We keep getting asked for a proper cuticle nipper, by nail salons and by people who do their own nails, and I'd like you to design ours. It trims the softened dead skin round a fingernail. Plan on 100,000 a year at a middle price: it should feel like a real instrument, but hand work is what eats the margin. Any two halves from the bins must go together without matching the edges by hand.

It needs at least 4 mm of cutting edge, and the tips should stand at least 5 mm apart at rest. A comfortable 30 N squeeze has to put at least 75 N on the skin anywhere along the edge. On a light squeeze it should cut thin film along the whole edge, and it mustn't leave more than 0.3 mm of skin standing. It opens by itself, doesn't rattle, closes empty with under 5 N, and the handles travel no more than 20 mm at the grip. Somebody will clench it at 100 N, and that mustn't spoil the edge or bend anything. Keep it under 120 mm long, 75 mm across the open handles and 45 g. Salons wash it and steam it at 134 °C between clients.

We're an ordinary hand-tool and instrument maker: presses, polishing, machining, heat treatment, moulding, forging and grinding in house, with the usual suppliers for castings, wire parts, sintered parts, fasteners and coatings. Our furnaces take loose pieces only, not assembled tools.

# The design

**What the hand and the skin ask for**

The squeeze sets the lever ratio, the tip opening sets the swing, and the clench sets the strength. A 100 N clench is over three times the working load, so it sizes the joint, while the 30 N cut sizes the edge.

**Getting the bite without a long reach**

1. *Tip 20 mm from the pivot, grip about 63 mm behind it.* The tip is the worst place on the edge. The return springs take about 3 N of the squeeze, so it gets (30 - 3) x 63 / 20 = 85 N. A short tool gripped at 40 mm would give at most 30 x 40 / 20 = 60 N, even without springs. Using the full 120 mm length would put the grip near 75 mm, and the handles would then travel 75 x 0.281 rad = 21 mm, which is too far.

2. *A 16 degree swing.* The tips stand 2 x 20 x sin 8° = 5.6 mm apart. The handles bow out to 66.6 mm open and 49.4 mm shut, so they travel 17.2 mm.

3. *Slim, rounded handles.* They are about 4 mm thick between palm and finger, and up to 7.6 mm wide. Each handle averages about 22 mm² over 79 mm, or 13 to 14 g. At 6 mm thick the pair would add more than 10 g and break the mass limit.

**Edges that meet without matching**

4. *A knife on an anvil.* Two keen edges that butt must line up within their own width, which means honing them as pairs. Instead the front edge is honed to 0.02 mm and closes on the middle of a 0.22 mm land on the rear jaw. That leaves 0.1 mm each way for joint play and grinding error, so that any front lever can fit any rear one if the two together stay within it.

5. *A flat back, right to the edge.* The jaws lie flat on the skin. The hollow is on the other side, where the cuttings curl away, and the wedge is 25 degrees. The edges tilt 20 degrees and cross the plane of the joint about 18 mm from the pivot, near mid-edge, so a cut hardly twists the jaws.

6. *Tips first.* Each edge stands 0.02 mm short of the middle line. When the tips touch, the rear ends are still 0.012 mm apart, and a light squeeze closes them. Otherwise an error in grinding could leave the tips open.

7. *Heels for the clench.* Spread over the full 6.6 mm of a 0.02 mm edge, a clench gives 370 N / 0.13 mm² = 2,800 MPa, twice the yield of the hardened steel. So behind nearly 5 mm of fully keen edge, both lands widen in a curve to form heels. These take the clench: 100 x 63 / 14.2 = 440 N on about 0.4 mm², or roughly 1,100 MPa. That is under the yield, but the load won't spread evenly, so I expect them to bed in slightly. That would shift load onto the keen edge, so it isn't shown that a clench spares it. The new heels need enough land to carry the uneven load without yielding.

**A joint that is hard, flat and free**

8. *A lap joint, not a box joint.* In a box, one lever passes through a slot in the other. It holds its alignment longer, but it has to be closed soft and hardened as an assembly, which our furnaces don't take. A wheel couldn't reach its inner faces afterwards either. In a lap joint each lever keeps a 3.25 mm cheek, and both levers are hardened and ground before they meet.

9. *A shoulder rivet.* A plain rivet clamps both cheeks when it is set, so the fit depends on the blow. Here the 3 mm tail is spun over in the front cheek and holds it down on a shoulder. The rear cheek turns on a 4.47 mm journal in a 4.5 mm bore. The shoulder leaves 0.015 mm of side play, and 0.005 to 0.025 mm with each ground length held to ±0.005 mm. In a clench the rivet carries 440 + 100 = 540 N. Through its 2.8 mm neck that is 540 / 6.16 = 88 MPa.

10. *Shoulders with a root radius of 1 mm.* The milled floor lies 0.15 mm below the ground face on the front lever and 0.45 mm on the rear one, so that the two root radii pass each other and can't hold the jaws open. The rear corner of each cheek meets the other handle's shoulder as the opening stop.

**Opening it again**

11. *Two leaf springs, hooked together.* A coil at the joint could trap skin and cuttings. A single leaf of the same length and thickness would bend twice as far, to about 0.9 percent strain, and take a set. Two leaves share the movement, and neither rubs on the opposite handle.

12. *Leaf 0.5 mm thick and 6 mm wide, with a 30 mm free arm.* Each end is pushed back about 5.5 mm in all, so the strain is 1.5 x 0.5 x 5.5 / 30² = 0.46 percent, or about 870 MPa. The hard strip yields near 965 MPa. I estimate 0.5 percent where the leaf leaves its pad, which is nearly at yield, so the leaves are to be tested for set. Each leaf then pushes 3 x 190,000 x 0.0625 x 5.5 / 30³ = 7.3 N across its arm, which is about 8.5 N between the leaves, 20.5 mm from the pivot. At the grip that is 8.5 x 20.5 / 63 = 2.8 N.

13. *Preload.* The arms are formed 3 degrees further than they sit, so they still press at the opening stop.

14. *Tab and notch.* A 1.5 mm tab on one leaf passes through a 1.9 mm notch in the other and is bent over behind it. A bridge closes the notch, so the tab can't ride off the end.

**Materials and making**

- **Levers:** 420 stainless at about 53 HRC, which takes an edge and stands steam. Both are drop forged in one set of dies, 200,000 a year. Cutting them from plate would mean milling the rounded handles all over. The forging has 5 degrees of draft, handles to size, and stock on the head, jaw, spring pad and handle end.
- **Lever steps:** mill, drill and tap soft; harden; polish; grind cheek, bore and flat back in one holding; hone the bevel from the same datums.
- **Rivet:** 304 wire, cold headed and then ground from cone to shoulder. The tail stays soft enough to spin.
- **Leaves:** hard 301 strip, blanked, pierced and formed in a progressive die. The tab's inside bend radius is 2 mm, four thicknesses.
- **Bought:** two ISO 7045 M2.5 x 3 stainless screws. Their blind holes are 4.1 mm deep and leave a wall under the polished outside.

**Assembly**

1. Lay the front lever on the rear lever.
2. Put the rivet in from behind, spin its tail over and level it.
3. Lap the joint in until a handle falls by its own weight, then wash it out.
4. Hook the tab into the notch and slide the pair of leaves between the handles.
5. Screw each leaf to its pad, with the driver leaning past the other handle.
6. Clean, oil the joint and cut thin film.

**Check against the brief**

- Cutting edge, at least 4 mm: met, nearly 5 mm fully keen.
- Trimming dead skin without hurting the living: missed. The heels behind the keen edge pinch and don't cut. They could crush or tear living skin, so they must be cut away beneath to close clear of it, with the lost land made up on the hollow side. Even a 0.3 mm cut would leave only about 0.1 of their 0.4 mm², too little for a clench. So the heels need a new shape that keeps their land and at least 4 mm of keen edge. How far to raise them is to be tried on soft skin, and it costs another milling cut.
- Tips apart, at least 5 mm: met as drawn, 5.6 mm, but not yet shown with tolerances. The opening stop bears about 4 mm to the side of the pivot, so 0.1 mm too much steel there costs 0.1 x 20 / 4 = 0.5 mm at the tips. Its faces still need a tolerance.
- 75 N from a 30 N squeeze: met, about 85 N at the tip.
- Film along the whole edge on a light squeeze: to be tested. I estimate that under 10 N closes the edges.
- Skin left standing, 0.3 mm: met, 0.1 mm from the rear land and about 0.2 mm with the worst play.
- Opens by itself, no rattle: preloaded at the stop; to be tested.
- Empty closing under 5 N: met by calculation until the tips touch, 2.8 N. Closing the last 0.012 mm at the rear ends takes more, under 10 N by my estimate, but that is the light squeeze for film, and is to be tested. It is a light spring, and a stiffer leaf of this length would come too near its yield.
- Travel, 20 mm: met, 17.2 mm.
- 100 N clench: to be tested, and the thinnest margin here. The half-thickness handle roots see about 500 to 600 MPa in plain bending. With twist and the root radius I estimate up to 1,300 MPa against a yield near 1,400. At 3.4 mm wide, the front jaw's root could yield once in a small spot. A larger radius would foul the other cheek, so the root has more steel on its outside and is 4.4 mm wide. Even if the peak stress fell only in step with the width, any earlier peak up to 1,400 x 4.4 / 3.4 = 1,810 MPa would now stay within the yield. Both levers get this steel from the same dies, and it adds less than 1 g to the pair.
- Length, 120 mm: met, about 108 mm shut.
- Width, 75 mm: met, 66.6 mm.
- Mass, 45 g: met, about 39 g.
- Washing and 134 °C steam: every piece is stainless and nothing is plated. Cleaning inside the closed joint is to be tested.
- No matching of edges: not shown. I estimate that the largest play and grinding errors together use up the wide land's whole 0.1 mm at the tip. They must be added up before release, and the play cut or the land widened if they come to more. Each joint still needs lapping in, which is hand time.
- Middle price: not costed. The forging, the grinding and the hand time for lapping have to be priced before the dies are ordered.

A lap joint loosens sooner than a box. The shoulder that fixes the side play also keeps a tap on the rivet from taking up the wear. So wear stays an open question: joints have to be cycled to find how long the front edge keeps to its land.

The model that follows doesn't yet have the raised heels, and they hold up its release.

design.py (build123d, millimetres) builds the pieces and their assembly, and ends with product, the parts list, where each made piece names the folder of its shop programs. Its other words: bodies: what moves as one, the first standing still; joins: how the copies of a body hold; joints: a tree, each at 0 in the pose drawn; flexible: thin and springy; stops: copies that meet at the end of a range; order: each copy with the way it comes from, and how far; show: about six seconds of the product at work; stands: false if it is held, hung or bolted down; set: formed after fitting; bends: pressed aside as the other moves; limbs: a latch, tab or flap that bends as part of its piece; yearly: how many are made in a year; spec: the ratings, loads, sizes and flows of such a product; turn: leaves its place by turning; tolerances: datums, sizes and fits that matter, by piece.

FILE: design.py
"""Cuticle nipper: two forged levers on a flush shoulder rivet, opened by two leaf springs."""
from functools import cache
from math import degrees, radians, sin, tan

from build123d import *


# A lever is drawn shut: pivot at the origin, tip toward +y, jaw on +x, cheek toward +z.
SWING = 16  # from open to shut
PIVOT_HEIGHT = 85.4

# One forging for both levers. Rows: y, left x, right x, thickness, fullness on the left and on the right (0.55 is an ellipse).
DRAFT = 5
HEAD_THICK, FACE_STOCK = 6.5, 1  # over the two flat faces, and what is milled off each
HEAD_FORGED = HEAD_THICK + 2 * FACE_STOCK
JAW_ROWS = [  # thicknesses
    (7, -3.8, 4.6, HEAD_FORGED, 0.68, 0.68),  # wide on the right from here, where a hard grip bends the jaw's root
    (11, -2.4, 5.1, 7.6, 0.7, 0.85),
    (16, -1, 4.8, 5.4, 0.8, 0.95),
    (21, -1, 2.3, 3.8, 0.8, 0.9)]
HANDLE_ROWS = [  # thicknesses
    (-5, -4.05, 4.1, HEAD_FORGED, 0.68, 0.68),
    (-7, -4.15, 4.15, HEAD_FORGED, 0.68, 0.7),
    (-9, -4.4, 4.2, HEAD_FORGED, 0.68, 0.72),
    (-11, -4.9, 3.2, 8.1, 0.67, 0.74),
    (-13, -5.65, 0.8, 7.5, 0.65, 0.75),
    (-16, -6.9, -2.4, 6.7, 0.6, 0.85),
    (-19, -8.3, -4.4, 6.2, 0.6, 0.9),
    (-23, -10.1, -6.2, 6, 0.6, 0.9),
    (-30, -13.4, -9.3, 6, 0.6, 0.9),
    (-38, -17.4, -12.8, 6.2, 0.6, 0.9),
    (-46, -21.3, -16.3, 6.7, 0.6, 0.9),
    (-53, -23.7, -19.2, 7.2, 0.6, 0.9),
    (-60, -24.7, -20.3, 7.5, 0.6, 0.9),
    (-67, -24.2, -19.9, 7.6, 0.6, 0.9),
    (-74, -22.3, -18.7, 7.3, 0.6, 0.9),
    (-80, -19.6, -16.6, 6.5, 0.6, 0.9),
    (-85, -16.4, -13.3, 5.1, 0.6, 0.9),
    (-89.5, -12.6, -10, 2.8, 0.6, 0.9)]
PAD_ROWS = [(-6, -3, -1.2, 4, 0.6, 0.9), (0, -3, 0.5, 6, 0.6, 0.9), (6, -3, -1.2, 4, 0.6, 0.9)]  # about the leaf's seat

# Jaw
TIP = 20
EDGE = 6.2  # with its heel
EDGE_X = 0.02  # the edges stand short of the middle line, so that their tips touch first
SHUT = SWING + degrees(2 * EDGE_X / TIP)
JAW_BACK = (5.2, 10)  # where the curve to the tip begins
THROAT_TOP, THROAT_X = (1.4, 12.4), 0.85  # its side slants in toward its foot
CORNER_R = 1.7  # inside corners of the throat
CREASE, FACET_SLOPE, BLADE_TOP = 10.1, 30, 1.2  # the facet that leads down to the blade
HOLLOW_R, HOLLOW_AT, HOLLOW_SKEW, HOLLOW_LEAN = 2.5, (-1.2, 12), 28, 6
FLUSH_FROM, FLUSH_TILT = 9, 20  # the flat back of the blade brings the edge into the plane of the joint
WEDGE, APEX = 25, 0.02  # the cutting edge's angle and its honed width
HEEL_FROM, HEEL_RISE = 6.8, 0.6  # from here along the flat back, the edges thicken into heels that stop a hard grip
ANVIL = 0.1  # the rear jaw's land is wider by this on each side, so that the front edge can't miss it

# Joint: each lever keeps one cheek, half as thick as the head, and the two cheeks lie face to face.
# Nippers have lap or box joints. A box is shut soft and then hardened, which the shop can't do: a lap joint
CHEEK_FRONT, CHEEK_REAR, CHEEK_NOSE, CHEEK_R = 8.6, -8.7, -1, 3
SHOULDER_R, SHOULDER_Y = 9.6, -0.3  # the shoulders of jaw and handle lie on one circle
STOP_X, STOP_R = -0.5, 0.2  # the corner of the handle's shoulder that stops the opening
ROOT_R = 1  # at the foot of both shoulders
FLOOR_R = SHOULDER_R + SHOULDER_Y - ROOT_R
RUN_OUT = {1: 0.15, -1: 0.45}  # the ground face above the milled floor; more on the rear lever, so that the root radii clear when shut
RELIEF_AT, RELIEF_D = (3.4, -10.5), 6  # under the cheek's free corner, for the other lever's root radius
PIVOT_D, TAIL_D, SINK_D = 4.5, 3, 5.2  # the bores of the rear and front cheeks, and their countersinks
PIVOT_PLAY, SIDE_PLAY = 0.03, 0.015  # on the diameter, and between the cheeks as the rivet's shoulder sets it
NECK_D, NECK_WIDTH, BORE_CHAMFER = 2.8, 0.5, 0.15  # the wheel's relief at that shoulder, and the bores' inner mouths
GROUND = 0.005  # plus or minus, on the ground faces that set the side play and the lands

# Handle: its inner face runs straight from the crotch down the shank
CROTCH, SPLAY = (0.2, CHEEK_REAR), 24
BLEND_AT, BLEND_R = 9, 12  # where the milled crotch runs out into the forged face
END_FROM, END_AT, BOW_R, END_R = (-17.2, -76), (-13.6, -87.5), 25, 0.5  # the end is forged thick and cut to a point
GROOVE_AT, SCREW_AT = 32.5, 43.3  # down the shank
GROOVE_R, GROOVE_RING, GROOVE_AXIS = 1, 3.7, 1  # a ring about an axis behind the inner face
PAD, SEAT_D = 0.6, 8  # the leaf's seat is spot-faced this far above the inner face
THREAD, PITCH, SCREW_LENGTH = 2.5, 0.45, 3  # ISO 261 M2.5
THREAD_DEPTH, DRILL_DEPTH, LEAD_IN_D = 3.2, 4.1, 2.8

# Leaves
LEAF_THICK = 0.5
LEAF_WIDTH, LEAF_HOLE = 6, 2.7
SEAT = 2.8  # flat on each side of the screw
ARM_R, ARM_BEND = 45, 20
TAIL_R, TAIL_BEND, TAIL = 18, 18, 8  # its end presses on the handle
PRONG = 1.8
TAB_NECK, TAB_R, TAB_BEND, TAB_END = 0.2, 2.25, 60, 0.7
TAB_WIDTH, NOTCH_WIDTH, NOTCH_LENGTH = 1.5, 1.9, 1.3  # a bridge between the prongs shuts the tab in
TAIL_CORNER_R, LEAF_CORNER_R = 1.5, 0.25
PRELOAD = 3  # degrees that a free arm is bent further than it sits
FLEX = 7.9  # degrees that an arm gives as the jaws shut

# Planes of the jaw with its hollow side toward +z, and frames on the handle
ON_FLUSH = Pos(0, FLUSH_FROM, -HEAD_THICK / 2) * Rot(X=FLUSH_TILT)
WIDER = {1: 0, -1: ANVIL}  # front lever, rear lever
FLUSH = {side: Plane(ON_FLUSH * Pos(Z=-wider)) for side, wider in WIDER.items()}
BEVEL = {side: Plane(ON_FLUSH * Pos(EDGE_X, 0, APEX + wider) * Rot(Y=-WEDGE)) for side, wider in WIDER.items()}
HEEL = Plane(ON_FLUSH * Pos(Y=HEEL_FROM - HOLLOW_R) * Rot(X=-90))
FACET = Plane(Pos(0, CREASE, HEAD_THICK / 2) * Rot(X=-FACET_SLOPE))
FACET_FOOT = CREASE + (HEAD_THICK / 2 - BLADE_TOP) / tan(radians(FACET_SLOPE))
HOLLOW = Pos(HOLLOW_AT) * Rot(Z=-HOLLOW_SKEW) * Rot(X=-HOLLOW_LEAN)  # y along the bowl, from its rear end
ON_SHANK = Pos(CROTCH) * Rot(Z=-SPLAY)  # y along the inner face toward the joint, x out of it
ON_SEAT = ON_SHANK * Pos(PAD, -SCREW_AT)
ON_GROOVE = ON_SHANK * Pos(-GROOVE_AXIS, -GROOVE_AT)

# The straight arms of the leaves cross on the middle line of the open tool
ON_ARM = ON_SEAT * Pos(LEAF_THICK / 2 + ARM_R, SEAT) * Rot(Z=-ARM_BEND) * Pos(X=-ARM_R)
HALF_VEE = radians(SPLAY + ARM_BEND + SWING / 2)
ARM = -(Rot(Z=-SWING / 2) * ON_ARM).position.X / sin(HALF_VEE)
SHOULDER = LEAF_THICK / 2 * tan(HALF_VEE)  # from the crossing back to where the leaves touch
ON_SHOULDER = ON_ARM * Pos(Y=ARM - SHOULDER)


def section(y, left, right, thick, *fullness):
    """A rounded section with draft both ways from the parting."""
    half, h = (right - left) / 2, thick / 2
    with BuildSketch(Plane.XZ.shift_origin((left + half, 0, 0)).offset(-y)) as rounded:
        with BuildLine():
            for side, full in zip((-1, 1), fullness):
                Bezier((side * half, 0), (side * (half - full * h * tan(radians(DRAFT))), full * h), (side * full * half, h), (0, h))
            mirror(about=Plane.XZ)
        make_face()
    return rounded.sketch.face()


@cache
def forging():
    """The handle and its groove to size; head, jaw, the leaf's pad and the handle's end with stock."""
    with BuildPart() as body:
        loft([section(*HANDLE_ROWS[0]), section(*JAW_ROWS[0])])
        loft([section(*row) for row in HANDLE_ROWS])
        loft([section(*row) for row in JAW_ROWS])
        loft([ON_SEAT * section(*row) for row in PAD_ROWS])
        with Locations(ON_GROOVE * Rot(X=90)):
            Torus(GROOVE_RING, GROOVE_R, mode=Mode.SUBTRACT)
    return body.part


def jaw_line():
    """Round the blade and the throat, then along the front of the cheek."""
    nose = (CHEEK_NOSE, CHEEK_FRONT)
    with BuildLine() as line:
        back = TangentArc(JAW_BACK, (EDGE_X, TIP), tangent=(0, 1))
        edge = Line(back @ 1, (EDGE_X, TIP - EDGE))
        FilletPolyline(edge @ 1, THROAT_TOP, (THROAT_X, CHEEK_FRONT), nose, radius=CORNER_R)
        JernArc(nose, (-1, 0), CHEEK_R, 90)
    return line.wire()


def crotch_line(corner_r=CORNER_R):
    """Along the rear of the cheek and down the inner face, until it runs out of the forging."""
    blend = (ON_SHANK * Pos(Y=-BLEND_AT)).position
    with BuildLine() as line:
        FilletPolyline((FLOOR_R, CHEEK_REAR), CROTCH, blend, radius=corner_r)
        JernArc(blend, blend - Vector(CROTCH), BLEND_R, 20)
    return line.wire()


def end_line():
    """Into the inner face of the handle and round its end."""
    with BuildLine() as line:
        arc = RadiusArc(END_FROM, END_AT, -BOW_R)
        arc = JernArc(arc @ 1, arc % 1, END_R, -90)
        PolarLine(arc @ 1, 2, direction=arc % 1)
    return line.wire()


def recess():
    """Where the other cheek swings. The straight edge meets that cheek's end as the opening stop."""
    with BuildSketch() as sweep:
        with Locations((0, SHOULDER_Y)):
            Circle(SHOULDER_R)
        split(bisect_by=Plane(Rot(Z=SWING) * Pos(Y=CHEEK_REAR) * Rot(X=-90)))
        fillet(sweep.vertices().sort_by(Axis.Y)[0], CORNER_R)
        with Locations((STOP_X, CHEEK_REAR)):
            RectangleRounded(10, 8, CORNER_R, align=(Align.MIN, Align.CENTER))
        fillet(sweep.vertices().sort_by_distance((*CROTCH, 0))[0], STOP_R)
    return sweep.sketch


def joint_room(run_out):
    """What a lever gives up to the other, below its own cheek."""
    with BuildPart() as room:
        extrude(Pos(Z=run_out) * recess(), -HEAD_THICK)
        fillet(room.faces().sort_by(Axis.Z)[-1].edges(), ROOT_R)
        with BuildSketch(Plane.XZ.shift_origin((0, 0, SIDE_PLAY / 2))):  # the ground face, with a round at its foot
            Rectangle(FLOOR_R, ROOT_R, align=Align.MIN)
            with Locations((FLOOR_R, run_out - ROOT_R)):
                Circle(ROOT_R, mode=Mode.SUBTRACT)
        revolve(mode=Mode.SUBTRACT)
        with Locations(RELIEF_AT):
            Cylinder(RELIEF_D / 2, 2 * ROOT_R)
    return room.part


def hollow(*bounds):
    """The bowl in the blade, above its floor and ahead of any other plane."""
    with BuildPart() as bowl:
        with Locations(HOLLOW * Pos(HOLLOW_R, -HOLLOW_R)):
            Box(12, 20, 30, align=(Align.MAX, Align.MIN, Align.CENTER))
        for plane in bounds:
            split(bisect_by=plane)
        fillet(bowl.edges(), HOLLOW_R)
    return bowl.part


def lever(hollow_side, bore):
    """A lever with the hollow of its blade on the cheek's side (1) or on the other (-1)."""
    jaw, crotch, end = jaw_line(), crotch_line(), end_line()
    with BuildPart() as part:
        add(forging())
        with BuildSketch():
            with BuildLine():
                add([jaw, crotch, end])
                Line(jaw @ 0, crotch @ 0)
                Line(crotch @ 1, end @ 0)
                Polyline(jaw @ 1, (-30, -40), (-30, -90), end @ 1)
            make_face()
        extrude(amount=HEAD_THICK, both=True, mode=Mode.INTERSECT)
        with Locations(*[Pos(Z=side * HEAD_THICK) for side in (1, -1)]):
            Box(20, 50, HEAD_THICK, mode=Mode.SUBTRACT)
        with Locations(FLUSH[hollow_side]):
            Box(12, 14, 6, align=(Align.CENTER, Align.MIN, Align.MAX), mode=Mode.SUBTRACT)
        with BuildSketch(Plane.YZ):
            Polygon((CREASE, HEAD_THICK / 2), (FACET_FOOT, BLADE_TOP), (TIP, BLADE_TOP), (TIP, HEAD_THICK), align=None)
        extrude(amount=HEAD_THICK, both=True, mode=Mode.SUBTRACT)
        add(hollow(BEVEL[hollow_side], HEEL), mode=Mode.SUBTRACT)
        add(hollow(BEVEL[hollow_side].offset(HEEL_RISE)), mode=Mode.SUBTRACT)
        if hollow_side < 0:
            mirror(about=Plane.XY, mode=Mode.REPLACE)
        add(joint_room(RUN_OUT[hollow_side]), mode=Mode.SUBTRACT)
        with Locations((0, 0, HEAD_THICK / 2)):
            CounterSinkHole(bore / 2, SINK_D / 2, HEAD_THICK, 90)
        with Locations(Pos(Z=SIDE_PLAY / 2) * Rot(X=180)):
            CounterSinkHole(bore / 2, bore / 2 + BORE_CHAMFER, 1, 90)
        with Locations(ON_SEAT * Rot(Y=90)):
            Cylinder(SEAT_D / 2, 2, align=(Align.CENTER, Align.CENTER, Align.MIN), mode=Mode.SUBTRACT)
            CounterSinkHole(THREAD / 2, LEAD_IN_D / 2, THREAD_DEPTH, 90)
            Hole((THREAD - PITCH) / 2, DRILL_DEPTH)
    return part.part


def make_front_lever():
    """Left handle and right jaw. The rivet's tail is fast in its cheek."""
    return lever(1, TAIL_D)


def make_rear_lever():
    """Right handle and left jaw, once turned over. Its cheek turns on the rivet's shoulder."""
    return lever(-1, PIVOT_D)


def make_rivet():
    # The front cheek is peened down on the shoulder, so that setting the rivet doesn't clamp the rear one
    face, head, step, tail = HEAD_THICK / 2, SINK_D / 2, (PIVOT_D - PIVOT_PLAY) / 2, TAIL_D / 2
    seat, neck = SIDE_PLAY / 2, NECK_D / 2
    with BuildPart() as rivet:
        with BuildSketch(Plane.XZ):
            Polygon((0, -face), (head, -face), (step, head - step - face), (step, seat), (neck, seat), (neck, seat + NECK_WIDTH),
                    (tail, seat + NECK_WIDTH), (tail, face + tail - head), (head, face), (0, face), align=None)
        revolve()
    return rivet.part


def corners(strip, *places):
    """The short edges through a strip at these places along it."""
    return [e for e in strip.edges() if abs(e.length - LEAF_THICK) < 0.01
            and any((e.center() - p).cross(Vector(0, 0, 1)).length < 0.01 for p in places)]


def leaf(tabbed):
    """A strip that lies on the left handle, from its tail over the screw to the crossing."""
    with BuildPart() as strip:
        with BuildSketch():
            with BuildLine():
                seat = Line(*[(ON_SEAT * Pos(LEAF_THICK / 2, y)).position for y in (-SEAT, SEAT)])
                arc = JernArc(seat @ 0, -(seat % 0), TAIL_R, TAIL_BEND)
                tail = PolarLine(arc @ 1, TAIL, direction=arc % 1)
                arc = JernArc(seat @ 1, seat % 1, ARM_R, -ARM_BEND)
                arm = PolarLine(arc @ 1, ARM + (TAB_NECK if tabbed else PRONG), direction=arc % 1)
                if tabbed:
                    arc = JernArc(arm @ 1, arm % 1, TAB_R, -TAB_BEND)
                    PolarLine(arc @ 1, TAB_END, direction=arc % 1)
            trace(line_width=LEAF_THICK)
        extrude(amount=LEAF_WIDTH / 2, both=True)
        with Locations(ON_SEAT * Rot(Y=90)):
            Cylinder(LEAF_HOLE / 2, 4 * LEAF_THICK, mode=Mode.SUBTRACT)
        fillet(corners(strip, tail @ 1), TAIL_CORNER_R)
    return strip.part


def make_notched_leaf():
    with BuildPart() as part:
        add(leaf(tabbed=False))
        with BuildSketch(Plane(ON_SHOULDER * Rot(Y=90))):
            RectangleRounded(NOTCH_WIDTH, NOTCH_LENGTH, LEAF_CORNER_R, align=(Align.CENTER, Align.MIN))
        extrude(amount=LEAF_THICK, both=True, mode=Mode.SUBTRACT)
        fillet(corners(part, (ON_ARM * Pos(Y=ARM + PRONG)).position), LEAF_CORNER_R)
    return part.part


def make_tabbed_leaf():
    with BuildPart() as part:
        add(leaf(tabbed=True))
        with Locations(*[ON_SHOULDER * Pos(Z=side * (TAB_WIDTH + LEAF_WIDTH) / 2) for side in (1, -1)]):
            Box(8, 5, LEAF_WIDTH, align=(Align.CENTER, Align.MIN, Align.CENTER), mode=Mode.SUBTRACT)
        fillet(corners(part, ON_SHOULDER.position, part.faces().sort_by(Axis.X)[-1].center()), LEAF_CORNER_R)
        mirror(about=Plane.YZ, mode=Mode.REPLACE)
    return part.part


def make_spring_screw():
    # ISO 7045 M2.5 pan head with a cross recess
    with BuildPart() as screw:
        Cylinder(2.5, 2.1, align=(Align.CENTER, Align.CENTER, Align.MIN))
        fillet(screw.edges().sort_by(Axis.Z)[-1], 1.1)
        Cylinder(THREAD / 2, SCREW_LENGTH, align=(Align.CENTER, Align.CENTER, Align.MAX))
        with BuildSketch(Plane.XZ, Plane.YZ):
            Polygon((-0.4, 0.6), (0.4, 0.6), (1.4, 2.2), (-1.4, 2.2), align=None)
        extrude(amount=0.3, both=True, mode=Mode.SUBTRACT)
    return screw.part


def way(place, *direction):
    return tuple((place * Pos(*direction)).position - place.position)


def lever_bands(side, bore):
    """Datums: the ground face of the cheek, then the bore. From them flush face and bevel set the height and width of the land."""
    cheek, hole = [0, -4, SIDE_PLAY / 2], [bore / 2, 0, 1]
    points = [plane.from_local_coords((0.5, 9)) for plane in (FLUSH[side], BEVEL[side])]
    faces = [cheek, *([round(c, 3) for c in (p.X, p.Y, side * p.Z)] for p in points)]
    return {"datums": [cheek, hole], "features": [{"at": hole, "size": "H6"}, *({"at": at, "place": GROUND} for at in faces)]}


UPRIGHT = Pos(Z=PIVOT_HEIGHT) * Rot(X=90)
FRONT, REAR = UPRIGHT * Rot(Z=-SWING / 2), UPRIGHT * Rot(Z=SWING / 2)
LEFT_SCREW = FRONT * ON_SEAT * Pos(X=LEAF_THICK) * Rot(Y=90)
RIGHT_SCREW = Rot(Z=180) * LEFT_SCREW
TAB_CURL = Rot(Z=180) * FRONT * ON_ARM * Pos(TAB_R, ARM + TAB_NECK)  # about which the tab is hooked in
ROOT_X, ROOT_Y, _ = (ON_SEAT * Pos(LEAF_THICK / 2, SEAT + 2)).position  # about which a leaf's arm bends

if __name__ == "__main__":
    screw = make_spring_screw()
    assembly = Compound(children=[
        FRONT * make_front_lever(),  # Front lever-1
        REAR * Rot(Y=180) * make_rear_lever(),  # Rear lever-1
        FRONT * make_rivet(),  # Rivet-1
        FRONT * make_notched_leaf(),  # Notched leaf-1
        REAR * make_tabbed_leaf(),  # Tabbed leaf-1
        LEFT_SCREW * screw,  # Spring screw-1
        RIGHT_SCREW * screw,  # Spring screw-2
    ])

product = {
    "name": "Cuticle nipper",
    "yearly": 100000,
    "pieces": {
        "Front lever": {"folder": "front_lever", "material": "stainless steel 420", "finish": "polished stainless steel"},
        "Rear lever": {"folder": "rear_lever", "material": "stainless steel 420", "finish": "polished stainless steel"},
        "Rivet": {"folder": "rivet", "material": "stainless steel 304", "finish": "polished stainless steel", "set": True},
        "Notched leaf": {"folder": "notched_leaf", "material": "stainless spring steel 301", "finish": "stainless steel", "flexible": True},
        "Tabbed leaf": {"folder": "tabbed_leaf", "material": "stainless spring steel 301", "finish": "stainless steel", "flexible": True},
        "Spring screw": {"bought": f"ISO7045 M{THREAD}x{SCREW_LENGTH}", "material": "stainless steel 304", "finish": "stainless steel"}},
    "bodies": {"front lever": ["Front lever-1", "Rivet-1", "Notched leaf-1", "Spring screw-1"],
               "rear lever": ["Rear lever-1", "Tabbed leaf-1", "Spring screw-2"]},
    "joins": [["Rivet-1", "Front lever-1", "stake"]],
    "joints": [{"name": "squeeze", "type": "hinge", "on": "front lever", "moves": "rear lever",
                "at": (0, 0, PIVOT_HEIGHT), "axis": (0, 1, 0), "range": [0, SHUT]}],
    "stops": [{"joint": "squeeze", "at": 0, "between": ["Rear lever-1", "Front lever-1"]},  # each cheek on the other handle's shoulder
              {"joint": "squeeze", "at": SHUT, "between": ["Rear lever-1", "Front lever-1"]}],  # edge on edge
    "limbs": [{"name": "notched arm", "of": "Notched leaf-1", "box": [[ROOT_X - 2, ROOT_Y, -4], [8, -19, 4]],
               "at": tuple((FRONT * Pos(ROOT_X, ROOT_Y)).position), "axis": (0, -1, 0), "range": [0, FLEX]},
              {"name": "tabbed arm", "of": "Tabbed leaf-1", "box": [[-8, ROOT_Y, -4], [2 - ROOT_X, -19, 4]],
               "at": tuple((REAR * Pos(-ROOT_X, ROOT_Y)).position), "axis": (0, 1, 0), "range": [0, FLEX]}],
    "bends": [["Notched leaf-1", "Tabbed leaf-1"], ["Tabbed leaf-1", "Notched leaf-1"]],
    "order": [{"put": ["Rear lever-1"]},
              {"put": ["Front lever-1"], "from": (0, -1, 0), "travel": 10},
              {"put": ["Rivet-1"], "from": (0, 1, 0), "travel": 10},  # set, then the joint is lapped in until a handle falls by its own weight
              {"group": "leaves", "steps": [{"put": ["Notched leaf-1"]},
                                            {"put": ["Tabbed leaf-1"], "from": way(TAB_CURL, 0, -1), "travel": 6,
                                             "turn": {"at": tuple(TAB_CURL.position), "axis": (0, 1, 0), "angle": TAB_BEND}}]},
              {"put": ["@leaves"], "from": (0, -1, 0), "travel": 10},
              {"put": ["Spring screw-1"], "from": way(LEFT_SCREW, 0, 0, 1), "travel": 5},
              {"put": ["Spring screw-2"], "from": way(RIGHT_SCREW, 0, 0, 1), "travel": 5}],
    "show": [{"move": {"squeeze": shut * SHUT, "notched arm": shut * FLEX, "tabbed arm": shut * FLEX}, "seconds": 1}
             for shut in (1, 0) * 3],
    "stands": False,
    "spec": {"size": [66, None, 105], "use": "held, wet", "celsius": [5, 134], "loads": [{"joint": "squeeze", "newtons": 100}]},  # a hand's full force

    # The side play is the rivet's length from cone to shoulder, less the rear cheek's from countersink to face; each holds GROUND
    "tolerances": {
        "Front lever": lever_bands(1, TAIL_D),
        "Rear lever": lever_bands(-1, PIVOT_D),
        "Rivet": {"datums": [[(PIVOT_D + SINK_D) / 4, 0, (SINK_D - PIVOT_D) / 4 - HEAD_THICK / 2]],  # the cone
                  "features": [{"at": [(PIVOT_D + TAIL_D) / 4, 0, SIDE_PLAY / 2], "place": GROUND}]}},
}
